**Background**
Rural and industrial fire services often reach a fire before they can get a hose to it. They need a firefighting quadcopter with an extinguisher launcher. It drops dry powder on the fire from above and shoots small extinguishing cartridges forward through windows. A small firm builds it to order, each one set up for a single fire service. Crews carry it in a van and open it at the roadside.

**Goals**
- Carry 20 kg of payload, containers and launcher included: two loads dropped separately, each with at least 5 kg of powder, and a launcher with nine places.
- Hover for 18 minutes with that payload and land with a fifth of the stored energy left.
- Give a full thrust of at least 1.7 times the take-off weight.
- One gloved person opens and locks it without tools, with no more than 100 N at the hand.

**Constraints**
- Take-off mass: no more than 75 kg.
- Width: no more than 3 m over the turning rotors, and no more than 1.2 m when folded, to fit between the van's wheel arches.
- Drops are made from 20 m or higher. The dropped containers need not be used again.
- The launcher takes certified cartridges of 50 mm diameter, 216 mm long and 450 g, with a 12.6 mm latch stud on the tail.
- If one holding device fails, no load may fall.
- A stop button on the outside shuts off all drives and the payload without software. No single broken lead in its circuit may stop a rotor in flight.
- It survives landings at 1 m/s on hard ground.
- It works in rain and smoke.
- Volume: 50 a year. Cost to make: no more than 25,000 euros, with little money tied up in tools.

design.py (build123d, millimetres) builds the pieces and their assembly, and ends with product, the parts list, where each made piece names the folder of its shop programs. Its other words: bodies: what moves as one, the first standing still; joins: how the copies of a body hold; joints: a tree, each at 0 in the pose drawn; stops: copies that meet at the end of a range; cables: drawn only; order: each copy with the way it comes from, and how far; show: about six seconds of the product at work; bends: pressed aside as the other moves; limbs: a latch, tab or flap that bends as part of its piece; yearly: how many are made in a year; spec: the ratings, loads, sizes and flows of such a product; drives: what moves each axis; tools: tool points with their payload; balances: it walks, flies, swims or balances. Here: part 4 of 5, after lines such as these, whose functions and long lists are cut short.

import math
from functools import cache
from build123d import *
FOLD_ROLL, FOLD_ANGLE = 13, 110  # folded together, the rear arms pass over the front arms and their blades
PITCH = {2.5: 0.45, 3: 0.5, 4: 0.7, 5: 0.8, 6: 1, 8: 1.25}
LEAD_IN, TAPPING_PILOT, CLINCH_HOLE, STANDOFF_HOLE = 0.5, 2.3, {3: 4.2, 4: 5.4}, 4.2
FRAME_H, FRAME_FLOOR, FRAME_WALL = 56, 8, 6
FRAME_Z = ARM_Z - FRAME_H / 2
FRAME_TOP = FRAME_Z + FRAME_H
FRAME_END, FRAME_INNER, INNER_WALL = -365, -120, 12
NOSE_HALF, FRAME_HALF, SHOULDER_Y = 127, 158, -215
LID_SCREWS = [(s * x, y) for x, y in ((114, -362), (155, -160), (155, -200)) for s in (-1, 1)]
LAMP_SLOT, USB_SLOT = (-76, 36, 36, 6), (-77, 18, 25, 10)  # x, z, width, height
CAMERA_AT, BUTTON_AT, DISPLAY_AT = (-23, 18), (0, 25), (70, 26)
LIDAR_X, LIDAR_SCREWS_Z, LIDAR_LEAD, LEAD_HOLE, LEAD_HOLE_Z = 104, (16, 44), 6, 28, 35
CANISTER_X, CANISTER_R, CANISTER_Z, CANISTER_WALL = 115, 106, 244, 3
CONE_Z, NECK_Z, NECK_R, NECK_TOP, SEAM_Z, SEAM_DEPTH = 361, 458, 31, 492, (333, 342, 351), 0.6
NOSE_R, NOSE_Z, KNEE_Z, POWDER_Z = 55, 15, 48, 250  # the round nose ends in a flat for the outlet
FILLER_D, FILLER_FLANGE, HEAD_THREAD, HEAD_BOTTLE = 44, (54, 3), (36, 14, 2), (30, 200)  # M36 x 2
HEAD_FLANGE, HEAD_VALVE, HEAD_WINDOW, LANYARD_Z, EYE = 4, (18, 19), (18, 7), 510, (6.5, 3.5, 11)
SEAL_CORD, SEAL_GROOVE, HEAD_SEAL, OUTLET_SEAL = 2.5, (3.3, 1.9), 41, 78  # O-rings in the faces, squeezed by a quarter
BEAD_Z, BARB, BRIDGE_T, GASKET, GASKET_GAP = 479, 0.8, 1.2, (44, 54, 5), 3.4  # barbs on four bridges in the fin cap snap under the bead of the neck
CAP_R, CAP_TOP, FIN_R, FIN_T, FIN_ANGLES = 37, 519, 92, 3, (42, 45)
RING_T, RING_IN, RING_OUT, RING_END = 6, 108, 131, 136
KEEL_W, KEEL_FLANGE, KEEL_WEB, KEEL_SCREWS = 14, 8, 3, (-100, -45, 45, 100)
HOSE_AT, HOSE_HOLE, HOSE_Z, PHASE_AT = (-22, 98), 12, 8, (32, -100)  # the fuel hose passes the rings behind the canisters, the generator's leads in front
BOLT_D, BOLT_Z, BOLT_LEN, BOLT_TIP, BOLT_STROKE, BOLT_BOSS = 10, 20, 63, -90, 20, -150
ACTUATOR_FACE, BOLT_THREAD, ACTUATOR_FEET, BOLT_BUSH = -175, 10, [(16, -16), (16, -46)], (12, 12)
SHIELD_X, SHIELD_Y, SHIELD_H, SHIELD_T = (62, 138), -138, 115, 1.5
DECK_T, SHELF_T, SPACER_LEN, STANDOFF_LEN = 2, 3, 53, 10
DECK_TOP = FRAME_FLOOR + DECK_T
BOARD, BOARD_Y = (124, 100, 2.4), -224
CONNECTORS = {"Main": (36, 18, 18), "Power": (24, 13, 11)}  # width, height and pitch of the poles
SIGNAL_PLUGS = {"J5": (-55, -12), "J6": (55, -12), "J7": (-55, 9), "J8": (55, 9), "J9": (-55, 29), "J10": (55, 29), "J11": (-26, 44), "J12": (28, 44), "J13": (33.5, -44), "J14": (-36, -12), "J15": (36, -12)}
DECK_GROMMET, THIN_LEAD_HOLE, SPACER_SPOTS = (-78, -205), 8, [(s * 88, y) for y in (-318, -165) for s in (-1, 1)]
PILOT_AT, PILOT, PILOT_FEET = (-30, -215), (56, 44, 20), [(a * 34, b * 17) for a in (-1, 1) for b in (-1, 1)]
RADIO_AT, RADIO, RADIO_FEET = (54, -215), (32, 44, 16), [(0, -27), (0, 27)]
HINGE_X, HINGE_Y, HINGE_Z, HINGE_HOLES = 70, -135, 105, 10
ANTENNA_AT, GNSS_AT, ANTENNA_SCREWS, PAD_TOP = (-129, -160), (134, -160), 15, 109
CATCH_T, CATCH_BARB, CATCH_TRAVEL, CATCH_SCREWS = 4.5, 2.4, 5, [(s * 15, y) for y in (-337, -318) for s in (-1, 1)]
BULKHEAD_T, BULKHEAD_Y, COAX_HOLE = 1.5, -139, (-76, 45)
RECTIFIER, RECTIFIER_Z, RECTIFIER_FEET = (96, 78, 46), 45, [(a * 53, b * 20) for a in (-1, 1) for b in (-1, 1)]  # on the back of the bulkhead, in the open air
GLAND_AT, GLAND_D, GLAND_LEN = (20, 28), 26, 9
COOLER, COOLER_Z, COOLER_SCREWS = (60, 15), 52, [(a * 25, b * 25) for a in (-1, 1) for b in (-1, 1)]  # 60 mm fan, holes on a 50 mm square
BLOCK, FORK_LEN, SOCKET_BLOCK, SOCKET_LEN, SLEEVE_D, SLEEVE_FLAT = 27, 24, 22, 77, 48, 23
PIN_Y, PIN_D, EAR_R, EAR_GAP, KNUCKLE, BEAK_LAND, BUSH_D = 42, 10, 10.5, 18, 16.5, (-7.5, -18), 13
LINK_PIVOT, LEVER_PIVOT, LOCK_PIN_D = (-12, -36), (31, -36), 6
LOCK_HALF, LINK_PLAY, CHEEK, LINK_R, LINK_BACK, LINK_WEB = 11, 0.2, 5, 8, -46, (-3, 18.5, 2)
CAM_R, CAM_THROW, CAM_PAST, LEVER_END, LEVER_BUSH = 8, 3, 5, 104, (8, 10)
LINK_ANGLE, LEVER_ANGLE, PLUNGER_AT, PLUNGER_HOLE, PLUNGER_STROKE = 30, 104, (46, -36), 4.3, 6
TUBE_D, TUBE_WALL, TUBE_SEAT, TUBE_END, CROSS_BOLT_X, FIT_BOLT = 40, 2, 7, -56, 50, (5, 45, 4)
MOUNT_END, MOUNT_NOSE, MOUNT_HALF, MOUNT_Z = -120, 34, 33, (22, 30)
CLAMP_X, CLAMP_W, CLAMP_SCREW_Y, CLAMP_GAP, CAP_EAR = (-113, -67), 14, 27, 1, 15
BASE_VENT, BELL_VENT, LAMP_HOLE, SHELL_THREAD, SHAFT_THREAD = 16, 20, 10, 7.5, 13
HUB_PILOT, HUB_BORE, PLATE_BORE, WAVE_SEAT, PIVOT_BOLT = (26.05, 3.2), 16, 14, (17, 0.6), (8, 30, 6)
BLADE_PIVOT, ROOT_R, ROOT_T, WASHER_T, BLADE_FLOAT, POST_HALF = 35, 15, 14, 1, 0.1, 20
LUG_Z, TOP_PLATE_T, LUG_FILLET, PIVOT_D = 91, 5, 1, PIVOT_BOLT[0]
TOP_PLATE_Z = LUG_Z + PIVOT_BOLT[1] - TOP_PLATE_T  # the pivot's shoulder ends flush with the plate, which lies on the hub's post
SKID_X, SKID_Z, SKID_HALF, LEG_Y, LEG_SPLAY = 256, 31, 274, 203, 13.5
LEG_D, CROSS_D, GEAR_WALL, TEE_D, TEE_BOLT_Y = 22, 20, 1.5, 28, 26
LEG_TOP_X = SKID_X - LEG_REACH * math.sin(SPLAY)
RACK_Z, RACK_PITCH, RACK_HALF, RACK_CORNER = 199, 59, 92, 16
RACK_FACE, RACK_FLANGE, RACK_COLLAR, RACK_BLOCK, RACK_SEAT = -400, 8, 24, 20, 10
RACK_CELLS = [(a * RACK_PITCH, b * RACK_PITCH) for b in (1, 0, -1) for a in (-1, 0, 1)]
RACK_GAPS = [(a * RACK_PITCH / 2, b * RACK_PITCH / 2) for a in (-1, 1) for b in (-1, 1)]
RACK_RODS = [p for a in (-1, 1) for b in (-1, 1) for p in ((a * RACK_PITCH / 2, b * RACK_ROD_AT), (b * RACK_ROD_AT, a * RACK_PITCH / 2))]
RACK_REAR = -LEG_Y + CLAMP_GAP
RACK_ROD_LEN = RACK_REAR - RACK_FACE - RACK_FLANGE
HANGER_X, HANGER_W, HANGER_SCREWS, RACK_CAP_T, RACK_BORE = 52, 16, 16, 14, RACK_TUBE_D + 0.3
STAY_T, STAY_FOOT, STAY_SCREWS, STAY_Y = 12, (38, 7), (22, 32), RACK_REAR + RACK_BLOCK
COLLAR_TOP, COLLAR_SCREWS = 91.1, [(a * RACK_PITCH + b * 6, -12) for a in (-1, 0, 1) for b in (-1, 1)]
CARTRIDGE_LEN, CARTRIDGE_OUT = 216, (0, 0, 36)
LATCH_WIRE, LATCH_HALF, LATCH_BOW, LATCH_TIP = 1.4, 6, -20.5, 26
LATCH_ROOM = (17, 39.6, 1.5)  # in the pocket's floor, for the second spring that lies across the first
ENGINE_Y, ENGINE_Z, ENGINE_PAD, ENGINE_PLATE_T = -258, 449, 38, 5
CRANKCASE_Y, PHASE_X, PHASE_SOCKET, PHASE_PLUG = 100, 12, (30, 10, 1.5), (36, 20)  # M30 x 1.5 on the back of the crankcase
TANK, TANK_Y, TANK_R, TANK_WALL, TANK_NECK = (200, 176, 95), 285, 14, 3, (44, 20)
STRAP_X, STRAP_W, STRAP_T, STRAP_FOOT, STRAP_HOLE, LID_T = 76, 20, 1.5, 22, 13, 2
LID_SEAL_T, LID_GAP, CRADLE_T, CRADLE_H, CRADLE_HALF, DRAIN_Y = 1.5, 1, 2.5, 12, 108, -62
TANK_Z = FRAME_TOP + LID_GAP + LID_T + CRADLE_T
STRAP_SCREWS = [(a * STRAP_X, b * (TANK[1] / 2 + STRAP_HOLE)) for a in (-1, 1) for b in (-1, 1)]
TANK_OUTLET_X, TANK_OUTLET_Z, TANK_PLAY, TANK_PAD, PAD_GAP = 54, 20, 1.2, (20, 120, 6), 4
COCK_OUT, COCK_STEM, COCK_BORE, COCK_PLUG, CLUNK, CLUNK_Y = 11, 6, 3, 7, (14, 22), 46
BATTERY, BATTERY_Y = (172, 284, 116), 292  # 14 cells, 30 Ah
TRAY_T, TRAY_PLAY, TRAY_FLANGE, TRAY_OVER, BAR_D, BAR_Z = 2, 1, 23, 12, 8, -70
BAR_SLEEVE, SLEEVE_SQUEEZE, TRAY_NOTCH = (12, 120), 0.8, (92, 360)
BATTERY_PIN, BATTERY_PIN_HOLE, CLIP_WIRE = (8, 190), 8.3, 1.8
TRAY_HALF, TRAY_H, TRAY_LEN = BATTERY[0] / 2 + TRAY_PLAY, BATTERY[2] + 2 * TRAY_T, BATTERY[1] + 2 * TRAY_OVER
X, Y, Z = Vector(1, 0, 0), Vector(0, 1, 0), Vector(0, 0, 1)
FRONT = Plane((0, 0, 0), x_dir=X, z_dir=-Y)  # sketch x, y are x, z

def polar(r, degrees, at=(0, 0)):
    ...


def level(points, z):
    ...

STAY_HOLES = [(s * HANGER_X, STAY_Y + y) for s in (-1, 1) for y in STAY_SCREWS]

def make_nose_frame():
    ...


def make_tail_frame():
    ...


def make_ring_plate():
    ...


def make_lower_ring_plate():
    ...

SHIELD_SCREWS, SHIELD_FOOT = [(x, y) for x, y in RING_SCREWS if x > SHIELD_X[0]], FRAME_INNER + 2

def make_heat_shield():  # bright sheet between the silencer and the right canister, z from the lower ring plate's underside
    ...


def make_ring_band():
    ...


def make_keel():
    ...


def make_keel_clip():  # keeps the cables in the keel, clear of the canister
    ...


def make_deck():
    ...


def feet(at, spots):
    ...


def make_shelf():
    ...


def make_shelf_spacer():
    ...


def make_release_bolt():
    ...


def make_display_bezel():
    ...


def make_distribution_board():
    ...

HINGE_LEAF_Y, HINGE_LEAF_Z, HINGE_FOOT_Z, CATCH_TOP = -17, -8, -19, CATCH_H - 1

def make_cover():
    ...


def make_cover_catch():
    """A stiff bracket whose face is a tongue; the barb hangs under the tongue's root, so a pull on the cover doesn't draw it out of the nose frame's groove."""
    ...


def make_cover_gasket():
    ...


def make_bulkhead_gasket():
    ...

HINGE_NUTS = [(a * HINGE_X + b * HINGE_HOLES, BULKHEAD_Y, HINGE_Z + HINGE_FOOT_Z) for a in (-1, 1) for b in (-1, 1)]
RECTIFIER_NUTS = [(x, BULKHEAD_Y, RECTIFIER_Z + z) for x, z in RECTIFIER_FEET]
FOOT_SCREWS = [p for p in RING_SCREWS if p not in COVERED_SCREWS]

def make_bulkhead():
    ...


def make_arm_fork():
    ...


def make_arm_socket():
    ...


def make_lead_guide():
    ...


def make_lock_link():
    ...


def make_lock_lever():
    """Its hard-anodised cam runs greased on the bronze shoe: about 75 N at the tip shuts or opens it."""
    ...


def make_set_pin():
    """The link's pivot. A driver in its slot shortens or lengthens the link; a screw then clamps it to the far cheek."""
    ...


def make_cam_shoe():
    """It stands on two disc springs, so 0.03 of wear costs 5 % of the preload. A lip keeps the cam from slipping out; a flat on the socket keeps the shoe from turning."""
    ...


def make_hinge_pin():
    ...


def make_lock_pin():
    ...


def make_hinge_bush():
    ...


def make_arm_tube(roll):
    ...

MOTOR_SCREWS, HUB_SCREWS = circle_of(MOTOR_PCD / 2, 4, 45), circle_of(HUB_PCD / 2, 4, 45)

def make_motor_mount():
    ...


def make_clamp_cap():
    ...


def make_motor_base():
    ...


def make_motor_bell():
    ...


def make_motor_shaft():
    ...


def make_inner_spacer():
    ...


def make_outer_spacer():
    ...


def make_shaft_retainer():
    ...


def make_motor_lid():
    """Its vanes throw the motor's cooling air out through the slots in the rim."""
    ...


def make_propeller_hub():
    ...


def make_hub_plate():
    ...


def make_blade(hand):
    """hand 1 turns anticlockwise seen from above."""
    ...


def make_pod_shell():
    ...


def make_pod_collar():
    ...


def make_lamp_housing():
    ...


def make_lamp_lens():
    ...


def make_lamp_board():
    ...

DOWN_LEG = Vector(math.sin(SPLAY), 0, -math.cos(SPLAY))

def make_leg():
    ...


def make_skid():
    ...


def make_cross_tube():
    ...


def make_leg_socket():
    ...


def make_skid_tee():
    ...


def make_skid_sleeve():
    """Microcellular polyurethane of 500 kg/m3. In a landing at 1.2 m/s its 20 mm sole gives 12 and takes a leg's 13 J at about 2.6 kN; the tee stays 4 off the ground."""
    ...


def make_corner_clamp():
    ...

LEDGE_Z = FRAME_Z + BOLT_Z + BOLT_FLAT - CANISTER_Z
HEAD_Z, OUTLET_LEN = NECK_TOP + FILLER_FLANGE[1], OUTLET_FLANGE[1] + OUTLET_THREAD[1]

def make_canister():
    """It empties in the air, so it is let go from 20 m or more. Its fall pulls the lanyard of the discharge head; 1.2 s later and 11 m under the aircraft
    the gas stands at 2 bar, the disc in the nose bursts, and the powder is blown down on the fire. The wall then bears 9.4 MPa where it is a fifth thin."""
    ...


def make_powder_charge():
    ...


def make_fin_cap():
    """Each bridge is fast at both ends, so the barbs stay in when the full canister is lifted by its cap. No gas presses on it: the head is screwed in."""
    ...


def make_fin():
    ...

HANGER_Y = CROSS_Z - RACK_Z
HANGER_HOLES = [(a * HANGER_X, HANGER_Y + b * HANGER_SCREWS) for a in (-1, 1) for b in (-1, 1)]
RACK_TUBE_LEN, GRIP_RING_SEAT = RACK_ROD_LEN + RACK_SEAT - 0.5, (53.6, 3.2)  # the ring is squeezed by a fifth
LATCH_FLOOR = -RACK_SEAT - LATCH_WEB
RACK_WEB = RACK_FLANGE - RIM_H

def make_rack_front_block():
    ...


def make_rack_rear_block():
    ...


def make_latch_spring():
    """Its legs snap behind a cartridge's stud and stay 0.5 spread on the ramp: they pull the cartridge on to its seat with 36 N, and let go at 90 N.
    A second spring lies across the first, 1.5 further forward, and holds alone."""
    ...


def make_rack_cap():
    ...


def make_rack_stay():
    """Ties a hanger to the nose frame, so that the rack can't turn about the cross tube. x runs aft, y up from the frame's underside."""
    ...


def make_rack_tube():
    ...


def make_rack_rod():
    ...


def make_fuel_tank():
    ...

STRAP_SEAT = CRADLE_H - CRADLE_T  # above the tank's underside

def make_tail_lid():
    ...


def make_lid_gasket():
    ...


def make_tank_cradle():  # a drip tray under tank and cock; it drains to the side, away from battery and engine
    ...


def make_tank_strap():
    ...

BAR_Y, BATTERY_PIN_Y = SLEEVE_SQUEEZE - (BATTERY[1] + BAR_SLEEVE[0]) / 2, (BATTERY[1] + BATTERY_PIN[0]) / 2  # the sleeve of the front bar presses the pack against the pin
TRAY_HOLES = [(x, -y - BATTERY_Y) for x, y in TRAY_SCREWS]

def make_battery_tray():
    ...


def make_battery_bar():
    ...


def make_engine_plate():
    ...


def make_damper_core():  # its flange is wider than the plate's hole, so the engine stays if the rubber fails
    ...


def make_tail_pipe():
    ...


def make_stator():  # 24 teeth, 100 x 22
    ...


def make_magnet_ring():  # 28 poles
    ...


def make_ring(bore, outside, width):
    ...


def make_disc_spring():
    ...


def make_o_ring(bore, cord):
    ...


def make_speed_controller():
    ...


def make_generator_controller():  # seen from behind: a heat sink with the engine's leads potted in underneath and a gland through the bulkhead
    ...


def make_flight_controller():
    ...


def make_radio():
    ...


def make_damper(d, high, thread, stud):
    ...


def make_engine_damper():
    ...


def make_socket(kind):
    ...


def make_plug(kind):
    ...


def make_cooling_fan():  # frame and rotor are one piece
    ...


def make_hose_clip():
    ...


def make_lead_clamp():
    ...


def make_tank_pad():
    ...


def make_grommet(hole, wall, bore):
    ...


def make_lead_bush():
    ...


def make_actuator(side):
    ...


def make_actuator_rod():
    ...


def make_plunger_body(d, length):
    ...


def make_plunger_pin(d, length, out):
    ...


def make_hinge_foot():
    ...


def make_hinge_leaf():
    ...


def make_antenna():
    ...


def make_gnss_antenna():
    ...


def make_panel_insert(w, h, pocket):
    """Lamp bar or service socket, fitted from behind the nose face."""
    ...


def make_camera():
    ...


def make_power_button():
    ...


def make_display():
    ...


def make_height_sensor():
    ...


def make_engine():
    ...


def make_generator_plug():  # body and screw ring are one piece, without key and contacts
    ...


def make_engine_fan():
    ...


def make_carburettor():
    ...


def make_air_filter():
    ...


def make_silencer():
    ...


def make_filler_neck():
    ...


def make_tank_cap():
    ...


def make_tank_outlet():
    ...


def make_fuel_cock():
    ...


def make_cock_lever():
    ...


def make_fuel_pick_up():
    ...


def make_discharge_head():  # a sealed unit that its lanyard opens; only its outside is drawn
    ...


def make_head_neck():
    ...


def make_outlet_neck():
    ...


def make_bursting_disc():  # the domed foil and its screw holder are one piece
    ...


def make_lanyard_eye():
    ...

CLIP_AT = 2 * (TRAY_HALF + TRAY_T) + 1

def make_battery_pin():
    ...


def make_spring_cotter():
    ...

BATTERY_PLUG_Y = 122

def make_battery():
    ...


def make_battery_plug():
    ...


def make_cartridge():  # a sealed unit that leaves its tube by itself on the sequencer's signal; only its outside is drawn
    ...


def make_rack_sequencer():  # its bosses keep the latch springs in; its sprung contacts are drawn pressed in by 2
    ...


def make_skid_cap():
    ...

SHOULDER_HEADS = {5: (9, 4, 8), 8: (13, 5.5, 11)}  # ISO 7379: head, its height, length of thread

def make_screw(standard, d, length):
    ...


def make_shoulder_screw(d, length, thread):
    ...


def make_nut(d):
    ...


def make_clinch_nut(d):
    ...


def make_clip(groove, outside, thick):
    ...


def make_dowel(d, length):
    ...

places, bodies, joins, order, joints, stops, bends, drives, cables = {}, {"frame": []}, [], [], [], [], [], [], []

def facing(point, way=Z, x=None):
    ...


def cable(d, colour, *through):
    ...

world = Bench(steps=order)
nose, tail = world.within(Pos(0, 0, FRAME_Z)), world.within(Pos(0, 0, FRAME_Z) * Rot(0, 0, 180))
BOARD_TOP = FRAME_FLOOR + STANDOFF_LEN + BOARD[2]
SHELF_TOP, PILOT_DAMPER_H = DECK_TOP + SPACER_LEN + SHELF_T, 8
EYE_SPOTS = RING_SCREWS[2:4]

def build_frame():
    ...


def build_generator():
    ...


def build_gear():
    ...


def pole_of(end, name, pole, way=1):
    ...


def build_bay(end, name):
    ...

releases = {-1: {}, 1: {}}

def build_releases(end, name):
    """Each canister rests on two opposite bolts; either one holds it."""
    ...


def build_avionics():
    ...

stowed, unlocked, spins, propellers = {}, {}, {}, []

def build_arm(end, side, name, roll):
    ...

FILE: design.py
def build_cover():
    top = nose.within(Pos(0, 0, FRAME_H))
    wall = top.aside()
    sheet = wall.put("Bulkhead")
    joins.extend([nut, sheet, "press"] for nut in wall.row("Clinch nut M3", HINGE_NUTS + RECTIFIER_NUTS, -Y))
    wall.put("Antenna grommet", facing((COAX_HOLE[0], BULKHEAD_Y, COAX_HOLE[1]), Y), Y, 8)
    joins.append([wall.put("Bulkhead gasket", facing((0, BULKHEAD_Y, 0), -Y, X), -Y, 10), sheet, "glue"])
    back = BULKHEAD_Y + BULKHEAD_T
    wall.put("Generator controller", facing((0, back, RECTIFIER_Z), Y, -X), Y, 12)
    wall.screws("ISO7380", 3, 8, [(x, back + 3, z) for x, _, z in RECTIFIER_NUTS], Y)
    wall.put("Cooling fan", facing((0, back + RECTIFIER[2], COOLER_Z), Y, -X), Y, 20)
    wall.screws("ISO7380", 3, 20, [(x, back + RECTIFIER[2] + COOLER[1], COOLER_Z + z) for x, z in COOLER_SCREWS], Y)
    top.bring("bulkhead", wall, Z, 200)  # the controller's leads go down through the rings' grommets ahead of it
    top.screws("ISO7380", 5, 16, level(FOOT_SCREWS, BULKHEAD_T), Z)
    world.put("Generator plug", facing((PHASE_X, ENGINE_Y + CRANKCASE_Y, ENGINE_Z), Y), Y, 15)  # the leads' contacts snap into it under the frame
    joins.append([top.put("Cover gasket", path=[Y * -6, Z * 60]), "Nose frame-1", "glue"])
    hood = top.aside(body="cover")
    hood.put("Cover")
    hood.put("Cover catch", path=[(0, 0, -60)])
    hood.screws("TAPPING", 2.9, 13, level(CATCH_SCREWS, CATCH_TOP - CATCH_T), -Z)
    hood.put("Antenna", Pos(*ANTENNA_AT, PAD_TOP), Z, 10)
    hood.screws("TAPPING", 2.9, 9.5, [(ANTENNA_AT[0] + s * ANTENNA_SCREWS, ANTENNA_AT[1], PAD_TOP + 2) for s in (-1, 1)], Z)
    hood.put("Positioning antenna", Pos(*GNSS_AT, PAD_TOP), Z, 20)
    hood.row("Thin nut M8", level([GNSS_AT], PAD_TOP - 9), -Z, 10)
    for side in (-1, 1):
        pivot = Pos(side * HINGE_X, HINGE_Y, HINGE_Z)
        hinge = hood.step([hood.place("Hinge foot", pivot, "frame"), hood.place("Hinge leaf", pivot)], Y, 30)
        hood.screws("TAPPING", 2.9, 9.5, [(side * HINGE_X + s * HINGE_HOLES, HINGE_Y + HINGE_LEAF_Y, HINGE_Z + HINGE_LEAF_Z - 2) for s in (-1, 1)], -Z)
    top.bring("hood", hood, Z, 120)
    top.screws("ISO7380", 3, 6, [(x, y + BULKHEAD_T + 2, z) for x, y, z in HINGE_NUTS], Y)
    top.joint("cover", "hinge", "frame", (0, HINGE_Y, HINGE_Z), -X, range=[0, 90], after={"catch": CATCH_TRAVEL}, holds_by=hinge)


def build_tail():
    joins.append([world.put("Lid gasket", Pos(0, 0, FRAME_TOP), Z, 20), "Tail frame-1", "glue"])
    lid = world.aside(Pos(0, 0, FRAME_TOP + LID_GAP))
    plate = lid.put("Tail lid")
    joins.extend([nut, plate, "press"] for nut in lid.row("Clinch nut M4", level(feet((0, TANK_Y), STRAP_SCREWS), 0), -Z))
    world.bring("tail lid", lid, Z, 20)
    tail.screws("ISO7380", 3, 10, level(LID_SCREWS, FRAME_H + LID_GAP + LID_T), Z)
    seat = world.within(Pos(0, TANK_Y, TANK_Z))
    seat.put("Tank cradle", Pos(0, 0, -CRADLE_T), Z, 30)
    tank = seat.put("Fuel tank", way=Z, travel=30)
    joins.append([outlet := seat.row("Tank outlet", [(TANK_OUTLET_X, -TANK[1] / 2, TANK_OUTLET_Z)], -Y, 12)[0], tank, "press"])
    valve = seat.within(Pos(TANK_OUTLET_X, -TANK[1] / 2 - COCK_OUT, TANK_OUTLET_Z))
    cock = valve.step([valve.place("Fuel cock"), valve.place("Cock lever", body="fuel cock")], -Y, 20)
    joins.append([cock[0], outlet, "press"])
    valve.joint("fuel cock", "hinge", "frame", (0, 0, 0), Z, range=[0, 90], holds_by=cock)
    joins.append([seat.put("Filler neck", Pos(0, 0, TANK[2]), Z, 10), tank, "weld"])
    joins.append([seat.put("Fuel pick-up", Pos(0, CLUNK_Y, TANK_WALL + CLUNK[0] / 2), path=[Y * (-CLUNK_Y - 7), Z * 125]), tank, "rests"])  # its weight takes it to where the fuel runs
    seat.put("Tank cap", Pos(0, 0, TANK[2] + TANK_NECK[1]), Z, 15)
    for name, side in (("left", -1), ("right", 1)):
        strap = seat.aside(Pos(side * STRAP_X, 0, 0))
        joins.append([strap.put("Tank strap", Pos(0, 0, STRAP_SEAT)), strap.put("Tank pad", Pos(0, 0, TANK[2] + PAD_GAP), X, 25), "glue"])
        seat.bring(f"{name} strap", strap, Z, 110)
    seat.screws("ISO7380", 4, 20, level(STRAP_SCREWS, STRAP_SEAT + STRAP_T), Z)
    tray, wall = world.within(Pos(0, BATTERY_Y, FRAME_Z)), TRAY_HALF + TRAY_T
    tray.put("Battery tray", way=Y, travel=320)
    tray.screws("ISO7380", 5, 8, level(TRAY_HOLES, -TRAY_T), -Z)
    bar = tray.aside(facing((0, BAR_Y, BAR_Z), X))
    joins.append([bar.put("Battery bar", Pos(0, 0, -TRAY_HALF)), bar.put("Bar sleeve", Pos(0, 0, -BAR_SLEEVE[1] / 2), Z, 160), "press"])
    tray.bring("front bar", bar, -Y, 20)
    for side in (-1, 1):
        tray.screws("ISO4762", 4, 12, [(side * wall, BAR_Y, BAR_Z)], X * side)
    battery = tray.put("Battery", Pos(0, 0, TRAY_T - TRAY_H), Y, 310)
    joins.append([tray.put("Battery plug", Pos(0, BATTERY_PLUG_Y, -TRAY_T), Z, 18), battery, "press"])  # held by its sprung contacts
    pin = tray.within(facing((-wall, BATTERY_PIN_Y, BAR_Z), X, Z))
    joins.append([pin.put("Battery pin", way=-Z, travel=BATTERY_PIN[1] + 5), pin.put("Spring cotter", Pos(0, 0, CLIP_AT), X, 22), "clamp"])


def build_rack():
    rear = facing((0, RACK_REAR, RACK_Z), -Y, X)
    rack = world.aside(rear)
    block = rack.put("Rack rear block")
    rack.row("Rack tube", level(RACK_CELLS, -RACK_SEAT), Z, 20)
    rack.row("Rack rod", level(RACK_RODS, 0), Z, 20)
    rack.screws("ISO4762", 4, 30, level(RACK_RODS, -RACK_BLOCK), -Z)
    face = rack.aside(Pos(0, 0, RACK_ROD_LEN))
    face.put("Rack front block")
    rings = face.row("Grip ring", level(RACK_CELLS, GRIP_RING_SEAT[1] / 2), -Z, 30)
    rack.bring("rack face", face, Z, 30)
    rack.screws("ISO7380", 4, 16, level(RACK_RODS, RACK_ROD_LEN + RACK_WEB), Z)
    rack.screws("ISO7380", 3, 5, [(x, COLLAR_TOP, RACK_ROD_LEN + z) for x, z in COLLAR_SCREWS], Y)  # their heads seat as their tips touch, so they can't dent the tubes
    seconds = rack.step([rack.place("Latch spring", Pos(*cell, LATCH_FLOOR + LATCH_ROOM[2] - LATCH_WIRE / 2) * Rot(0, 0, 90)) for cell in RACK_CELLS], -Z, 10)
    latches = rack.step([rack.place("Latch spring", Pos(*cell, LATCH_FLOOR - LATCH_WIRE / 2)) for cell in RACK_CELLS], -Z, 10)
    rack.put("Rack sequencer", facing((0, 0, -RACK_BLOCK), -Z, X), -Z, 20)
    rack.screws("ISO4762", 4, 12, level(RACK_GAPS, -RACK_BLOCK - 3), -Z)
    world.bring("rack", rack, path=[Y * 11, Z * -80])
    hung = world.within(rear)
    caps = hung.step([hung.place("Rack cap", facing((s * HANGER_X, HANGER_Y, CLAMP_GAP), X, Y) * Rot(0, 0, 180)) for s in (-1, 1)], Z, 20)
    joins.extend([copy, "Cross tube-1", "clamp"] for copy in [block, *caps])
    hung.screws("ISO4762", 5, 25, level(HANGER_HOLES, RACK_CAP_T + 2 * CLAMP_GAP), Z)
    for side in (-1, 1):
        world.put("Rack stay", facing((side * HANGER_X, STAY_Y, FRAME_Z), X, Y), path=[Z * -16, Y * 100, X * (side * 300)])
    hung.screws("ISO4762", 5, 20, level(HANGER_HOLES, -RACK_BLOCK - STAY_T), -Z)
    nose.screws("ISO4762", 5, 14, level(STAY_HOLES, -STAY_FOOT[1]), -Z)
    nose.put("Heat shield", Pos(0, 0, -RING_T), -Z, 20)
    nose.screws("ISO4762", 5, 16, level(SHIELD_SCREWS, -RING_T - SHIELD_T), -Z)
    for k, (cell, out, ring, latch, second) in enumerate(zip(RACK_CELLS, CARTRIDGE_OUT, rings, latches, seconds), 1):
        cartridge = hung.put("Cartridge", Pos(*cell, out - RACK_SEAT), Z, 230, f"cartridge {k}")
        hung.joint(f"cartridge {k}", "slide", "frame", (*cell, 0), Z, range=[-out, 220 - out], comes_out=True, holds_by=[ring if out else latch, cartridge])
        bends.extend([[latch, cartridge], [second, cartridge]])


def build_canisters():
    for name, side, fins in zip(("left", "right"), (-1, 1), FIN_ANGLES):
        body = f"{name} canister"
        unit = world.aside(Pos(side * CANISTER_X, 0, CANISTER_Z), body)
        canister = unit.put("Canister")
        outlet = unit.within(facing((0, 0, NOSE_Z), -Z))
        joins.append([outlet.put("Outlet neck", way=Z, travel=10), canister, "weld"])
        joins.append([unit.put("Head neck", Pos(0, 0, NECK_TOP), Z, 20), canister, "weld"])
        holder = outlet.aside(Pos(0, 0, OUTLET_LEN))
        holder.put("Bursting disc")
        holder.put("Outlet seal", Pos(0, 0, SEAL_GROOVE[1] / 2), -Z, 15)
        outlet.bring(f"{name} disc", holder, Z, 15)
        joins.append([unit.put("Powder charge", in_place="poured"), canister, "rests"])
        head = unit.aside(Pos(0, 0, HEAD_Z))
        bottle = head.put("Discharge head")
        head.put("Head seal", Pos(0, 0, SEAL_GROOVE[1] / 2), -Z, HEAD_BOTTLE[1] + 5)
        unit.bring(f"{name} head", head, Z, HEAD_BOTTLE[1] + 5)
        joins.append([unit.put("Cap gasket", Pos(0, 0, HEAD_Z + HEAD_FLANGE), Z, 20), bottle, "glue"])  # it takes up the play of the cap's barbs
        tail_unit = unit.aside(Rot(0, 0, fins))
        cap = tail_unit.put("Fin cap")
        for k in range(4):
            joins.append([tail_unit.within(Rot(0, 0, 90 * k)).put("Fin", FRONT.offset(-FIN_T / 2).location, X, 15), cap, "glue"])
        unit.bring(f"{name} fins", tail_unit, Z, 130)
        joins.append([cap, canister, "snap"])
        world.bring(f"{name} load", unit, Z, 340)  # by hand, with the aircraft switched off; then the lanyard is hooked on and the safety pin drawn
        unit.joint(body, "slide", "frame", (0, 0, LEDGE_Z), -Z, range=[0, 280], after=dict.fromkeys(releases[side], BOLT_STROKE), comes_out=True, holds_by=[next(iter(releases[side].values())), canister])
        x, y = side * abs(EYE_SPOTS[0][0]), -EYE_SPOTS[0][1]
        cable(2, "grey", *[unit.via((0, r, LANYARD_Z), Y) for r in (HEAD_VALVE[0] / 2, CAP_R + 3)], world.via((x, y - 5, FRAME_TOP + 70), (0, 0.3, -1)), world.via((x, y, FRAME_TOP + EYE[2] + EYE[0]), -Z))


def wire_body():
    def on_board(end, j, way):
        return end.via((SIGNAL_PLUGS[j][0], BOARD_Y + SIGNAL_PLUGS[j][1], BOARD_TOP), way)

    def through_keel(z, x=KEEL_WEB / 2):
        return [nose.via((x, y, z), Y) for y in (FRAME_INNER - INNER_WALL, INNER_WALL - FRAME_INNER)]

    top, hood = nose.within(Pos(0, 0, FRAME_H)), nose.within(Pos(0, 0, FRAME_H), "cover")
    (px, py), pilot_top, (gx, gy), gland = PILOT_AT, SHELF_TOP + PILOT_DAMPER_H + PILOT[2], DECK_GROMMET, BULKHEAD_Y + BULKHEAD_T - GLAND_LEN
    for pole, colour in ((-1, "red"), (1, "black")):
        x, z = pole * CONNECTORS["Main"][2] / 2, 25.5 + pole * 4.5
        cable(8, colour, pole_of(nose, "J2", pole), *[nose.via((KEEL_WEB / 2, y, z), Y) for y in (FRAME_INNER, -FRAME_INNER)], pole_of(tail, "J2", pole, -1))
        cable(8, colour, pole_of(nose, "J1", pole), nose.via((10 + pole * 7, -318, 57), (0.35, 0, 1)), *[top.via((GLAND_AT[0] + pole * 4.5, y, GLAND_AT[1] + 2), Y) for y in (-288, gland)])
        cable(10, colour, pole_of(tail, "J1", pole), *[tail.via((pole * 5.5, y, LEAD_HOLE_Z), -Y) for y in (-355, -381)], tail.via((x, -BATTERY_Y - BATTERY_PLUG_Y, 2), -Z))
    cable(3.5, "grey", on_board(nose, "J12", Z), nose.via((20, -164, 42), (-0.6, 1, 0)), *through_keel(37), tail.via((20, -164, 42), (0.6, -1, 0)), on_board(tail, "J12", -Z))
    cable(3, "grey", tail.via((LIDAR_X, FRAME_END, sum(LIDAR_SCREWS_Z) / 2), Y), tail.via((LIDAR_X, -350, sum(LIDAR_SCREWS_Z) / 2), Y), tail.via((85, -290, 48), Y), tail.via((62, -232, 48), (-0.4, 1, 0)), on_board(tail, "J8", -Z))
    for end in (nose, tail):
        for side, j in ((-1, "J9"), (1, "J10")):
            cable(3, "grey", end.via((side * CANISTER_X, -186, 30), Z), end.via((side * 85, -190, 50), (-side, -0.15, 0)), on_board(end, j, -Z))
    plug, potting = ENGINE_Y + CRANKCASE_Y + PHASE_PLUG[1], RECTIFIER_Z - RECTIFIER[1] / 2
    for d, colour, (u, v) in [(8, "orange", polar(4.9, a)) for a in (90, 210, 330)] + [(4, "black", (0, -8.4))]:
        x, y = PHASE_AT[0] + u, PHASE_AT[1] + v
        cable(d, colour, world.via((PHASE_X + u, plug, ENGINE_Z - v), Y), world.via((PHASE_X + 6 + u, plug + 28 + 0.7 * v, ENGINE_Z + 11 - 0.7 * v), (0.5, 1, 1)),
              nose.via((x, y, -RING_T - 2), Z), top.via((x, y, potting), Z))
    cable(4, "black", world.via((-55, RACK_REAR + RACK_BLOCK + 14, RACK_Z), -X), world.via((-82, -165, RACK_Z + 30), Z), world.via((-84, -165, ENGINE_Z - 34), Z), nose.via((gx, gy, -10), Z), nose.via((gx, gy, 25), Z), nose.via((-58, -203, 48), (1, 0.3, 0)), on_board(nose, "J11", -Z))
    cable(4, "grey", on_board(nose, "J7", Z), nose.via((-68, -224, 44), (-1, -0.5, 0.4)), nose.via((-88, -222, 64), (0, 0.3, 1)), nose.via((-72, py, pilot_top - 8), X), nose.via((px - PILOT[0] / 2, py, pilot_top - 8), X))
    cable(4, "grey", nose.via((px, py + PILOT[1] / 2, pilot_top - 8), Y), nose.via((px - 6, -168, 60), -Z), nose.via((-18, -152, 17), (0.8, 0.8, -0.5)), *through_keel(14.7, -1.5),
          tail.via((-22, -152, 18), (-1, -0.7, 0.6)), tail.via((-42, -176, 42), (-0.1, -1, 0.2)), tail.via((-48, -202, 42), (-0.5, -1, -0.3)), on_board(tail, "J7", -Z))
    cable(3, "grey", top.via((GLAND_AT[0], gland, GLAND_AT[1] - 7), -Y), nose.via((28, -168, 62), (0.4, -0.4, -1)), nose.via((44, -196, 46), (0.5, -1, -0.1)), on_board(nose, "J8", -Z))
    cable(2.5, "red", nose.via((BUTTON_AT[0], FRAME_END + 24, BUTTON_AT[1]), Y), nose.via((16, -328, 22), (1, 0.3, 0)), nose.via((33.5, -286, 40), Y), on_board(nose, "J13", -Z))
    low = DECK_TOP + 1.4
    cable(2.5, "red", nose.via((BUTTON_AT[0], FRAME_END + 24, BUTTON_AT[1] - 4), Y), *[nose.via((0, y, low), Y) for y in (-305, -175)], *through_keel(low, 4),
          *[tail.via((0, y, low), -Y) for y in (-175, -278)], tail.via((26, -300, 20), (1, -0.2, 0.8)), tail.via((33.5, -284, 42), Y), on_board(tail, "J13", -Z))
    for k, (spot, deep, x, y, over) in enumerate([(LAMP_SLOT, 16, -76, -334, 84), (USB_SLOT, 16, -66, -333, 84), (CAMERA_AT, 28, -25, -322, 84), (DISPLAY_AT, 0, 62, -336, 98)]):
        lead = [nose.via((spot[0], FRAME_END + deep, spot[1]), Y)] + [nose.via((spot[0], FRAME_END + 12, spot[1]), Y)] * (not deep)
        across = [nose.via((20, -290, over), (-1, 0.6, 0))] * (x > 0)
        cable(2.5, "grey", *lead, nose.via((x, y, 58), Z), nose.via((x * 0.9, y + 20, over), (-0.01 * x, 1, 0)), *across, nose.via((px + 10 * k - 15, py - PILOT[1] / 2, pilot_top - 10), Y))
    cable(3, "grey", nose.via((px + PILOT[0] / 2, py, SHELF_TOP + 11), X), nose.via((RADIO_AT[0] - RADIO[0] / 2, RADIO_AT[1], SHELF_TOP + 11), X))
    cable(3, "black", hood.via((*GNSS_AT, PAD_TOP - 15), -Z), top.via((90, -165, 52), -X), top.via((10, -185, 68), (-1, -0.6, 0)), nose.via((px + 15, py + 10, pilot_top), -Z))
    cable(2, "red", hood.via((*ANTENNA_AT, PAD_TOP + 29), Z), top.via((-112, -128, PAD_TOP + 36), (1, 0.6, 0)), top.via((-84, -117, 76), (0.3, 0, -1)), top.via((COAX_HOLE[0], BULKHEAD_Y + 4, COAX_HOLE[1]), -Y),
          top.via((COAX_HOLE[0], BULKHEAD_Y - 4, COAX_HOLE[1]), -Y), top.via((COAX_HOLE[0] + 16, -168, COAX_HOLE[1]), (1, -0.4, 0)), top.via((24, -202, 48), (1, -0.4, 0)), nose.via((*RADIO_AT, SHELF_TOP + RADIO[2]), -Z))
    fins = BULKHEAD_Y + BULKHEAD_T + RECTIFIER[2]
    cable(2.5, "grey", top.via((-14, fins + 11, COOLER_Z - COOLER[0] / 2), -Z), top.via((-14, fins, 11), -Y))
    outlet = TANK_Y - TANK[1] / 2 - COCK_OUT
    cable(6, "yellow", world.via((TANK_OUTLET_X, outlet + COCK_OUT + 14, TANK_Z + TANK_OUTLET_Z), Y), world.via((0, TANK_Y + CLUNK_Y - 8, TANK_Z + TANK_WALL + CLUNK[0] / 2), Y))
    cable(6, "black", world.via((TANK_OUTLET_X, outlet - 16, TANK_Z + TANK_OUTLET_Z), -Y), top.via((-2, 114, 23), (-1, -0.8, 0)), top.via((*HOSE_AT, -2), -Z), nose.via((*HOSE_AT, -RING_T - 2), -Z), nose.via((-10, 76, -27), (0.5, -1, 0)),
          *[nose.via((0, y - 8, -RING_T - HOSE_Z), -Y) for y in KEEL_SCREWS[2:0:-1]], world.via((-8, -95, ENGINE_Z + 34), (-0.4, -1, -0.4)), world.via((-70, -150, ENGINE_Z - 9), (-0.3, -1, -0.3)), world.via((-76, ENGINE_Y + 20, ENGINE_Z - 26), -Y))
    cable(8, "black", *[world.via((x, TANK_Y + DRAIN_Y, TANK_Z + 2), X) for x in (CRADLE_HALF + 12, FRAME_HALF + 2)], world.via((186, TANK_Y + DRAIN_Y, TANK_Z - 24), -Z),
          *[world.via((LEG_TOP_X + DOWN_LEG.X * s, LEG_Y + LEG_D / 2 + 4, FRAME_Z + DOWN_LEG.Z * s), DOWN_LEG) for s in (130, 160)])


build_frame()
build_gear()
build_generator()
build_bay(nose, "nose")
build_bay(tail, "tail")
build_releases(nose, "front")
build_releases(tail, "rear")
build_avionics()
for end, side, name, roll in ((nose, -1, "front left", FOLD_ROLL), (nose, 1, "front right", FOLD_ROLL), (tail, 1, "rear left", -FOLD_ROLL), (tail, -1, "rear right", -FOLD_ROLL)):
    build_arm(end, side, name, roll)
build_cover()
build_tail()
build_rack()
for hub, name, prop in propellers:
    hub.bring(f"{name} propeller", prop, Z, 20)
    hub.screws("ISO4762", 4, 45, level(HUB_SCREWS, TOP_PLATE_Z + TOP_PLATE_T), Z)
build_canisters()
wire_body()

if __name__ == "__main__":
    assembly = Compound(children=[
        *[place * make_lower_ring_plate() for place in places["Lower ring plate"]],  # Lower ring plate
        *[place * make_ring_plate() for place in places["Ring plate"]],  # Ring plate
        *[place * make_nose_frame() for place in places["Nose frame"]],  # Nose frame
        *[place * make_ring(BOLT_D, BOLT_BUSH[0] + 0.04, BOLT_BUSH[1]) for place in places["Bolt bush"]],  # Bolt bush
        *[place * make_tail_frame() for place in places["Tail frame"]],  # Tail frame
        *[place * make_keel() for place in places["Keel"]],  # Keel
        *[place * make_ring_band() for place in places["Ring band"]],  # Ring band
        *[place * make_grommet(HOSE_HOLE, RING_T, 8) for place in places["Hose grommet"]],  # Hose grommet
        *[place * make_lanyard_eye() for place in places["Lanyard eye"]],  # Lanyard eye

        *[place * make_hose_clip() for place in places["Hose clip"]],  # Hose clip
        *[place * make_nut(4) for place in places["Lock nut M4"]],  # Lock nut M4
        *[place * make_cross_tube() for place in places["Cross tube"]],  # Cross tube
        *[place * make_corner_clamp() for place in places["Corner clamp"]],  # Corner clamp
        *[place * make_leg() for place in places["Leg"]],  # Leg
        *[place * make_leg_socket() for place in places["Leg socket"]],  # Leg socket
        *[place * make_skid() for place in places["Skid"]],  # Skid
        *[place * make_skid_tee() for place in places["Skid tee"]],  # Skid tee
        *[place * make_skid_sleeve() for place in places["Skid sleeve"]],  # Skid sleeve
        *[place * make_skid_cap() for place in places["Skid cap"]],  # Skid cap
        *[place * make_engine() for place in places["Engine"]],  # Engine
        *[place * make_engine_fan() for place in places["Engine fan"]],  # Engine fan
        *[place * make_carburettor() for place in places["Carburettor"]],  # Carburettor
        *[place * make_silencer() for place in places["Silencer"]],  # Silencer
        *[place * make_air_filter() for place in places["Air filter"]],  # Air filter
        *[place * make_tail_pipe() for place in places["Tail pipe"]],  # Tail pipe
        *[place * make_engine_plate() for place in places["Engine plate"]],  # Engine plate
        *[place * make_engine_damper() for place in places["Engine damper"]],  # Engine damper
        *[place * make_damper_core() for place in places["Damper core"]],  # Damper core
        *[place * make_nut(6) for place in places["Lock nut M6"]],  # Lock nut M6
        *[place * make_deck() for place in places["Deck"]],  # Deck
        *[place * make_ring(3, STANDOFF_HOLE, STANDOFF_LEN) for place in places["Standoff M3x10"]],  # Standoff M3x10
        *[place * make_clinch_nut(3) for place in places["Clinch nut M3"]],  # Clinch nut M3
        *[place * make_grommet(THIN_LEAD_HOLE, DECK_T, 4) for place in places["Deck grommet"]],  # Deck grommet
        *[place * make_lead_clamp() for place in places["Lead clamp"]],  # Lead clamp
        *[place * make_shelf_spacer() for place in places["Shelf spacer"]],  # Shelf spacer
        *[place * make_distribution_board() for place in places["Distribution board"]],  # Distribution board
        *[place * make_socket("Main") for place in places["Main socket"]],  # Main socket
        *[place * make_socket("Power") for place in places["Power socket"]],  # Power socket
        *[place * make_plug("Main") for place in places["Main plug"]],  # Main plug
        *[place * make_plug("Power") for place in places["Power plug"]],  # Power plug
        *[place * make_actuator(-1) for place in places["Actuator left"]],  # Actuator left
        *[place * make_actuator_rod() for place in places["Actuator rod"]],  # Actuator rod
        *[place * make_release_bolt() for place in places["Release bolt"]],  # Release bolt
        *[place * make_actuator(1) for place in places["Actuator right"]],  # Actuator right
        *[place * make_panel_insert(*USB_SLOT[2:], True) for place in places["Service socket"]],  # Service socket
        *[place * make_panel_insert(*LAMP_SLOT[2:], False) for place in places["Lamp bar"]],  # Lamp bar
        *[place * make_camera() for place in places["Camera"]],  # Camera
        *[place * make_power_button() for place in places["Power button"]],  # Power button
        *[place * make_display() for place in places["Display"]],  # Display
        *[place * make_display_bezel() for place in places["Display bezel"]],  # Display bezel
        *[place * make_shelf() for place in places["Shelf"]],  # Shelf
        *[place * make_damper(8, PILOT_DAMPER_H, 3, 3) for place in places["Controller damper"]],  # Controller damper
        *[place * make_generator_controller() for place in places["Generator controller"]],  # Generator controller
        *[place * make_generator_plug() for place in places["Generator plug"]],  # Generator plug
        *[place * make_radio() for place in places["Radio"]],  # Radio
        *[place * make_flight_controller() for place in places["Flight controller"]],  # Flight controller
        *[place * make_keel_clip() for place in places["Keel clip"]],  # Keel clip
        *[place * make_grommet(LEAD_HOLE, FRAME_WALL, 22) for place in places["Wall grommet"]],  # Wall grommet
        *[place * make_height_sensor() for place in places["Height sensor"]],  # Height sensor
        *[place * make_arm_fork() for place in places["Arm fork"]],  # Arm fork
        *[place * make_lead_guide() for place in places["Lead guide"]],  # Lead guide
        *[place * make_motor_base() for place in places["Motor base"]],  # Motor base
        *[place * make_ring(21, 32, 9) for place in places["Bearing outer ring"]],  # Bearing outer ring
        *[place * make_ring(15, 20.4, 9) for place in places["Bearing inner ring"]],  # Bearing inner ring
        *[place * make_outer_spacer() for place in places["Outer spacer"]],  # Outer spacer
        *[place * make_inner_spacer() for place in places["Inner spacer"]],  # Inner spacer
        *[place * make_lead_bush() for place in places["Lead bush"]],  # Lead bush
        *[place * make_stator() for place in places["Stator"]],  # Stator
        *[place * make_motor_bell() for place in places["Motor bell"]],  # Motor bell
        *[place * make_magnet_ring() for place in places["Magnet ring"]],  # Magnet ring
        *[place * make_motor_shaft() for place in places["Motor shaft"]],  # Motor shaft
        *[place * make_motor_lid() for place in places["Motor lid"]],  # Motor lid
        *[place * make_shaft_retainer() for place in places["Shaft retainer"]],  # Shaft retainer
        *[place * make_motor_mount() for place in places["Motor mount"]],  # Motor mount
        *[place * make_dowel(4, 12) for place in places["Dowel 4x12"]],  # Dowel 4x12
        *[place * make_grommet(LAMP_HOLE, MOUNT_Z[1] - MOUNT_Z[0], 6) for place in places["Lamp grommet"]],  # Lamp grommet
        *[place * make_speed_controller() for place in places["Speed controller"]],  # Speed controller
        *[place * make_lamp_housing() for place in places["Lamp housing"]],  # Lamp housing
        *[place * make_lamp_lens() for place in places["Lamp lens"]],  # Lamp lens
        *[place * make_lamp_board() for place in places["Lamp board"]],  # Lamp board
        *[place * make_arm_tube(FOLD_ROLL) for place in places["Arm tube left"]],  # Arm tube left
        *[place * make_clamp_cap() for place in places["Clamp cap"]],  # Clamp cap
        *[place * make_pod_shell() for place in places["Pod shell"]],  # Pod shell
        *[place * make_pod_collar() for place in places["Pod collar"]],  # Pod collar
        *[place * make_arm_socket() for place in places["Arm socket"]],  # Arm socket
        *[place * make_shoulder_screw(*FIT_BOLT) for place in places["Fitted bolt"]],  # Fitted bolt
        *[place * make_hinge_bush() for place in places["Hinge bush"]],  # Hinge bush
        *[place * make_hinge_pin() for place in places["Hinge pin"]],  # Hinge pin
        *[place * make_clip(8, 16, 1) for place in places["E clip 8"]],  # E clip 8
        *[place * make_lock_link() for place in places["Lock link"]],  # Lock link
        *[place * make_lock_lever() for place in places["Lock lever"]],  # Lock lever
        *[place * make_ring(LOCK_PIN_D, LEVER_BUSH[0] + 0.04, LEVER_BUSH[1]) for place in places["Lever bush"]],  # Lever bush
        *[place * make_cam_shoe() for place in places["Cam shoe"]],  # Cam shoe
        *[place * make_disc_spring() for place in places["Disc spring"]],  # Disc spring
        *[place * make_lock_pin() for place in places["Lock pin"]],  # Lock pin
        *[place * make_clip(5, 11, 0.7) for place in places["E clip 5"]],  # E clip 5
        *[place * make_set_pin() for place in places["Set pin"]],  # Set pin
        *[place * make_ring(4.3, 9, 0.8) for place in places["Washer M4"]],  # Washer M4
        *[place * make_plunger_body(8, CHEEK) for place in places["Plunger body"]],  # Plunger body
        *[place * make_plunger_pin(8, CHEEK, 5) for place in places["Plunger pin"]],  # Plunger pin
        *[place * make_plunger_body(10, BLOCK - EAR_GAP) for place in places["Stow plunger body"]],  # Stow plunger body
        *[place * make_plunger_pin(10, BLOCK - EAR_GAP, PLUNGER_STROKE) for place in places["Stow plunger pin"]],  # Stow plunger pin
        *[place * make_propeller_hub() for place in places["Propeller hub"]],  # Propeller hub
        *[place * make_shoulder_screw(*PIVOT_BOLT) for place in places["Shoulder screw"]],  # Shoulder screw
        *[place * make_ring(8.1, 26, WASHER_T) for place in places["Blade washer"]],  # Blade washer
        *[place * make_blade(1) for place in places["Blade CCW"]],  # Blade CCW
        *[place * make_hub_plate() for place in places["Hub plate"]],  # Hub plate
        *[place * make_ring(8.4, 16, 0.5) for place in places["Wave washer"]],  # Wave washer
        *[place * make_ring(6.4, 12, 1.6) for place in places["Washer M6"]],  # Washer M6
        *[place * make_arm_tube(-FOLD_ROLL) for place in places["Arm tube right"]],  # Arm tube right
        *[place * make_blade(-1) for place in places["Blade CW"]],  # Blade CW
        *[place * make_bulkhead() for place in places["Bulkhead"]],  # Bulkhead
        *[place * make_bulkhead_gasket() for place in places["Bulkhead gasket"]],  # Bulkhead gasket
        *[place * make_cover_gasket() for place in places["Cover gasket"]],  # Cover gasket
        *[place * make_grommet(THIN_LEAD_HOLE, BULKHEAD_T, 4) for place in places["Antenna grommet"]],  # Antenna grommet
        *[place * make_cooling_fan() for place in places["Cooling fan"]],  # Cooling fan
        *[place * make_cover() for place in places["Cover"]],  # Cover
        *[place * make_cover_catch() for place in places["Cover catch"]],  # Cover catch
        *[place * make_antenna() for place in places["Antenna"]],  # Antenna
        *[place * make_gnss_antenna() for place in places["Positioning antenna"]],  # Positioning antenna
        *[place * make_nut(8) for place in places["Thin nut M8"]],  # Thin nut M8
        *[place * make_hinge_foot() for place in places["Hinge foot"]],  # Hinge foot
        *[place * make_hinge_leaf() for place in places["Hinge leaf"]],  # Hinge leaf
        *[place * make_tail_lid() for place in places["Tail lid"]],  # Tail lid
        *[place * make_lid_gasket() for place in places["Lid gasket"]],  # Lid gasket
        *[place * make_clinch_nut(4) for place in places["Clinch nut M4"]],  # Clinch nut M4
        *[place * make_tank_cradle() for place in places["Tank cradle"]],  # Tank cradle
        *[place * make_fuel_tank() for place in places["Fuel tank"]],  # Fuel tank
        *[place * make_tank_outlet() for place in places["Tank outlet"]],  # Tank outlet
        *[place * make_fuel_cock() for place in places["Fuel cock"]],  # Fuel cock
        *[place * make_cock_lever() for place in places["Cock lever"]],  # Cock lever
        *[place * make_fuel_pick_up() for place in places["Fuel pick-up"]],  # Fuel pick-up
        *[place * make_filler_neck() for place in places["Filler neck"]],  # Filler neck
        *[place * make_tank_cap() for place in places["Tank cap"]],  # Tank cap
        *[place * make_tank_strap() for place in places["Tank strap"]],  # Tank strap
        *[place * make_tank_pad() for place in places["Tank pad"]],  # Tank pad
        *[place * make_battery_tray() for place in places["Battery tray"]],  # Battery tray
        *[place * make_battery_bar() for place in places["Battery bar"]],  # Battery bar
        *[place * make_ring(BAR_D - 0.4, *BAR_SLEEVE) for place in places["Bar sleeve"]],  # Bar sleeve
        *[place * make_battery() for place in places["Battery"]],  # Battery
        *[place * make_battery_plug() for place in places["Battery plug"]],  # Battery plug
        *[place * make_battery_pin() for place in places["Battery pin"]],  # Battery pin
        *[place * make_spring_cotter() for place in places["Spring cotter"]],  # Spring cotter
        *[place * make_rack_rear_block() for place in places["Rack rear block"]],  # Rack rear block
        *[place * make_rack_tube() for place in places["Rack tube"]],  # Rack tube
        *[place * make_rack_rod() for place in places["Rack rod"]],  # Rack rod
        *[place * make_rack_front_block() for place in places["Rack front block"]],  # Rack front block
        *[place * make_o_ring(49, 2.5) for place in places["Grip ring"]],  # Grip ring
        *[place * make_latch_spring() for place in places["Latch spring"]],  # Latch spring
        *[place * make_rack_sequencer() for place in places["Rack sequencer"]],  # Rack sequencer
        *[place * make_rack_cap() for place in places["Rack cap"]],  # Rack cap
        *[place * make_rack_stay() for place in places["Rack stay"]],  # Rack stay
        *[place * make_heat_shield() for place in places["Heat shield"]],  # Heat shield
        *[place * make_cartridge() for place in places["Cartridge"]],  # Cartridge
        *[place * make_canister() for place in places["Canister"]],  # Canister
        *[place * make_outlet_neck() for place in places["Outlet neck"]],  # Outlet neck
        *[place * make_head_neck() for place in places["Head neck"]],  # Head neck
        *[place * make_bursting_disc() for place in places["Bursting disc"]],  # Bursting disc
        *[place * make_o_ring(OUTLET_SEAL, SEAL_CORD) for place in places["Outlet seal"]],  # Outlet seal
        *[place * make_o_ring(HEAD_SEAL, SEAL_CORD) for place in places["Head seal"]],  # Head seal
        *[place * make_powder_charge() for place in places["Powder charge"]],  # Powder charge
        *[place * make_ring(*GASKET) for place in places["Cap gasket"]],  # Cap gasket
        *[place * make_discharge_head() for place in places["Discharge head"]],  # Discharge head
        *[place * make_fin_cap() for place in places["Fin cap"]],  # Fin cap
        *[place * make_fin() for place in places["Fin"]],  # Fin
        *[place * make_screw("ISO10642", 5, 16) for place in places["Countersunk screw M5x16"]],  # Countersunk screw M5x16
        *[place * make_screw("ISO10642", 6, 16) for place in places["Countersunk screw M6x16"]],  # Countersunk screw M6x16
        *[place * make_screw("ISO4762", 4, 12) for place in places["Cap screw M4x12"]],  # Cap screw M4x12
        *[place * make_screw("ISO4762", 4, 30) for place in places["Cap screw M4x30"]],  # Cap screw M4x30
        *[place * make_screw("ISO4762", 4, 45) for place in places["Cap screw M4x45"]],  # Cap screw M4x45
        *[place * make_screw("ISO4762", 4, 70) for place in places["Cap screw M4x70"]],  # Cap screw M4x70
        *[place * make_screw("ISO4762", 5, 14) for place in places["Cap screw M5x14"]],  # Cap screw M5x14
        *[place * make_screw("ISO4762", 5, 16) for place in places["Cap screw M5x16"]],  # Cap screw M5x16
        *[place * make_screw("ISO4762", 5, 20) for place in places["Cap screw M5x20"]],  # Cap screw M5x20
        *[place * make_screw("ISO4762", 5, 25) for place in places["Cap screw M5x25"]],  # Cap screw M5x25
        *[place * make_screw("ISO4762", 6, 25) for place in places["Cap screw M6x25"]],  # Cap screw M6x25
        *[place * make_screw("ISO7380", 2.5, 12) for place in places["Button screw M2.5x12"]],  # Button screw M2.5x12
        *[place * make_screw("ISO7380", 3, 10) for place in places["Button screw M3x10"]],  # Button screw M3x10
        *[place * make_screw("ISO7380", 3, 12) for place in places["Button screw M3x12"]],  # Button screw M3x12
        *[place * make_screw("ISO7380", 3, 20) for place in places["Button screw M3x20"]],  # Button screw M3x20
        *[place * make_screw("ISO7380", 3, 5) for place in places["Button screw M3x5"]],  # Button screw M3x5
        *[place * make_screw("ISO7380", 3, 6) for place in places["Button screw M3x6"]],  # Button screw M3x6
        *[place * make_screw("ISO7380", 3, 8) for place in places["Button screw M3x8"]],  # Button screw M3x8
        *[place * make_screw("ISO7380", 4, 10) for place in places["Button screw M4x10"]],  # Button screw M4x10
        *[place * make_screw("ISO7380", 4, 12) for place in places["Button screw M4x12"]],  # Button screw M4x12
        *[place * make_screw("ISO7380", 4, 16) for place in places["Button screw M4x16"]],  # Button screw M4x16
        *[place * make_screw("ISO7380", 4, 20) for place in places["Button screw M4x20"]],  # Button screw M4x20
        *[place * make_screw("ISO7380", 4, 35) for place in places["Button screw M4x35"]],  # Button screw M4x35
        *[place * make_screw("ISO7380", 4, 8) for place in places["Button screw M4x8"]],  # Button screw M4x8
        *[place * make_screw("ISO7380", 5, 16) for place in places["Button screw M5x16"]],  # Button screw M5x16
        *[place * make_screw("ISO7380", 5, 8) for place in places["Button screw M5x8"]],  # Button screw M5x8
        *[place * make_screw("ISO7380", 6, 12) for place in places["Button screw M6x12"]],  # Button screw M6x12
        *[place * make_screw("TAPPING", 2.9, 13) for place in places["Tapping screw 2.9x13"]],  # Tapping screw 2.9x13
        *[place * make_screw("TAPPING", 2.9, 16) for place in places["Tapping screw 2.9x16"]],  # Tapping screw 2.9x16
        *[place * make_screw("TAPPING", 2.9, 9.5) for place in places["Tapping screw 2.9x9.5"]],  # Tapping screw 2.9x9.5
    ])

AL61, AL75, AL52, STAINLESS, ALLOY = "aluminium 6061-T6", "aluminium 7075-T6", "aluminium 5052-H32", "stainless steel 303", "alloy steel 42CrMo4"
SILVER, BLACK, BLACK_NYLON, GREEN = "aluminium", "#1c1d1f anodised aluminium", "#232427 plastic", "#1d3529 anodised aluminium"
MADE = {
    "Nose frame": (AL61, SILVER), "Tail frame": (AL61, SILVER), "Ring plate": (AL61, SILVER), "Ring band": ("PA12", BLACK_NYLON), "Keel": (AL61, SILVER),
    "Deck": (AL52, BLACK), "Shelf": (AL61, BLACK), "Shelf spacer": (AL61, "#b3201c anodised aluminium"), "Release bolt": (STAINLESS, "stainless steel"), "Display bezel": (AL61, SILVER),
    "Distribution board": ("FR4", "green plastic"), "Lamp board": ("FR4", "white plastic"), "Cover": ("PA12", "#303136 paint"), "Cover catch": ("PA12", "#303136 paint"), "Bulkhead": (AL52, BLACK),
    "Arm fork": (AL75, SILVER), "Arm socket": (AL75, SILVER), "Lock link": (AL75, SILVER), "Lock lever": (AL75, SILVER),
    "Hinge pin": (ALLOY, "nickel"), "Lock pin": (ALLOY, "nickel"), "Hinge bush": ("phosphor bronze", "bronze"),
    "Motor mount": (AL61, BLACK), "Clamp cap": (AL61, BLACK), "Motor base": (AL61, BLACK), "Motor bell": (AL61, BLACK), "Motor shaft": (ALLOY, "nickel"),
    "Inner spacer": (AL75, SILVER), "Outer spacer": (AL75, SILVER), "Shaft retainer": (STAINLESS, "stainless steel"), "Motor lid": ("PA12", BLACK_NYLON),
    "Propeller hub": (AL75, BLACK), "Hub plate": (AL75, BLACK), "Pod shell": ("ASA", BLACK_NYLON), "Pod collar": ("PA12", BLACK_NYLON), "Lamp housing": ("PA12", BLACK_NYLON), "Lamp lens": ("acrylic", "white plastic"),
    "Leg": (AL75, BLACK), "Skid": (AL61, BLACK), "Cross tube": (AL61, BLACK), "Leg socket": (AL61, BLACK), "Skid tee": (AL61, BLACK), "Corner clamp": ("PA12", BLACK_NYLON),
    "Canister": ("HDPE", "#e8383c plastic"), "Fin cap": ("PA12", "#17171a plastic"), "Fin": ("acrylic", "#1e1517 plastic"),
    "Rack front block": (AL61, GREEN), "Rack rear block": (AL61, GREEN), "Rack cap": (AL61, BLACK), "Rack tube": (AL61, "#39422a anodised aluminium"), "Rack rod": (AL61, BLACK),
    "Fuel tank": ("HDPE", "#d9ccd4 plastic"), "Tail lid": (AL52, BLACK), "Tank cradle": ("PA12", BLACK_NYLON), "Tank strap": (AL52, BLACK), "Battery tray": (AL52, BLACK), "Battery bar": (AL61, BLACK),
    "Engine plate": (AL61, SILVER), "Tail pipe": ("stainless steel 304", "stainless steel"), "Set pin": (ALLOY, "nickel"), "Rack stay": (AL61, BLACK), "Keel clip": (AL52, BLACK),
    "Lower ring plate": (AL61, SILVER), "Heat shield": (AL52, SILVER), "Damper core": (STAINLESS, "stainless steel"), "Lead guide": ("PA12", BLACK_NYLON),
    "Cover gasket": ("foam", "black rubber"), "Bulkhead gasket": ("foam", "black rubber"), "Lid gasket": ("foam", "black rubber"),
    "Cam shoe": ("phosphor bronze", "bronze"), "Latch spring": ("stainless spring steel 301", "stainless steel"), "Skid sleeve": ("foam", "#2a2326 rubber"),
}


def thread(male, d, start, end, pitch=None):
    return {"male": male, "d": d, "pitch": pitch or PITCH[d], "from": list(start), "to": list(end)}


def bought(name, material, finish, grams, *threads, **more):
    return {"bought": name, "material": material, "finish": finish, "grams": grams, **({"threads": list(threads)} if threads else {}), **more}


GENERATOR = "two-stroke petrol engine with brushless starter-generator motor 58 V 5 kW, keyed M30 socket, fan, carburettor and silencer"
ACTUATOR = "linear servo actuator 12 V 6 W, 80 N, 20 mm stroke, with position sensor and a rod that can't turn"
MOTOR = "frameless brushless outrunner motor 10022, 24N28P, 75 rpm/V, 52 V, 120 A peak, varnished windings"
PLUNGER, HINGE = "indexing plunger M8x0.75, pin 4, with spring", "torque hinge 0.8 Nm, 90 degree stop"
STOW_PLUNGER, COCK = "indexing plunger M10x1, pin 5, with spring and rest position", "quarter-turn fuel valve for a tank bush and 5 mm hose"
pieces = {name: {"folder": name.lower().replace(" ", "_"), "material": material, "finish": finish} for name, (material, finish) in MADE.items()}
pieces["Rack tube"]["inside"] = BLACK
pieces["Latch spring"]["flexible"] = True
pieces.update({
    **{f"Arm tube {hand}": bought(f"carbon-epoxy tube 40 x 36, cut and drilled, {hand} hand", "carbon fibre", "#26272a plastic", 215) for hand in ("left", "right")},
    **{f"Blade {hand}": bought(f"folding propeller blade 45 x 22, {hand}", "carbon fibre", "#4d4e53 plastic", 165) for hand in ("CW", "CCW")},
    "Stator": bought(MOTOR, "copper", "copper", 760), "Magnet ring": bought(MOTOR, "steel", "steel", 260),
    "Bearing inner ring": {"bought": "BEARING 6002"}, "Bearing outer ring": {"bought": "BEARING 6002"},  # ordered with seals on both sides, 6002-2RS
    "Speed controller": bought("potted brushless speed controller 14S 120 A with two CAN inputs, two monitored run inputs (gate drive off when both are low), 12 V lamp output and plug-in leads", "aluminium", BLACK, 150),
    **{name: bought(f"ISO7379 shoulder screw {d} x {length} M{m}", "steel", "steel", grams, thread(True, m, (0, 0, -length), (0, 0, -length - SHOULDER_HEADS[d][2])))
       for name, (d, length, m), grams in (("Shoulder screw", PIVOT_BOLT, 19), ("Fitted bolt", FIT_BOLT, 9))},
    "Blade washer": bought("steel-backed PTFE-lined thrust washer 8 x 26 x 1", "steel", "steel", 4), "Wave washer": {"bought": "DIN137 M8"}, "Washer M6": {"bought": "ISO7089 M6"},
    "Plunger body": bought(PLUNGER, "steel", "steel", 6, thread(True, 8, (0, 0, 0), (0, 0, CHEEK), 0.75)), "Plunger pin": bought(PLUNGER, "steel", "black plastic", 5),
    "Stow plunger body": bought(STOW_PLUNGER, "steel", "steel", 11, thread(True, 10, (0, 0, 0), (0, 0, BLOCK - EAR_GAP), 1)), "Stow plunger pin": bought(STOW_PLUNGER, "steel", "black plastic", 7),
    "Hinge foot": bought(HINGE, "zinc", "black paint", 14), "Hinge leaf": bought(HINGE, "zinc", "black paint", 12),
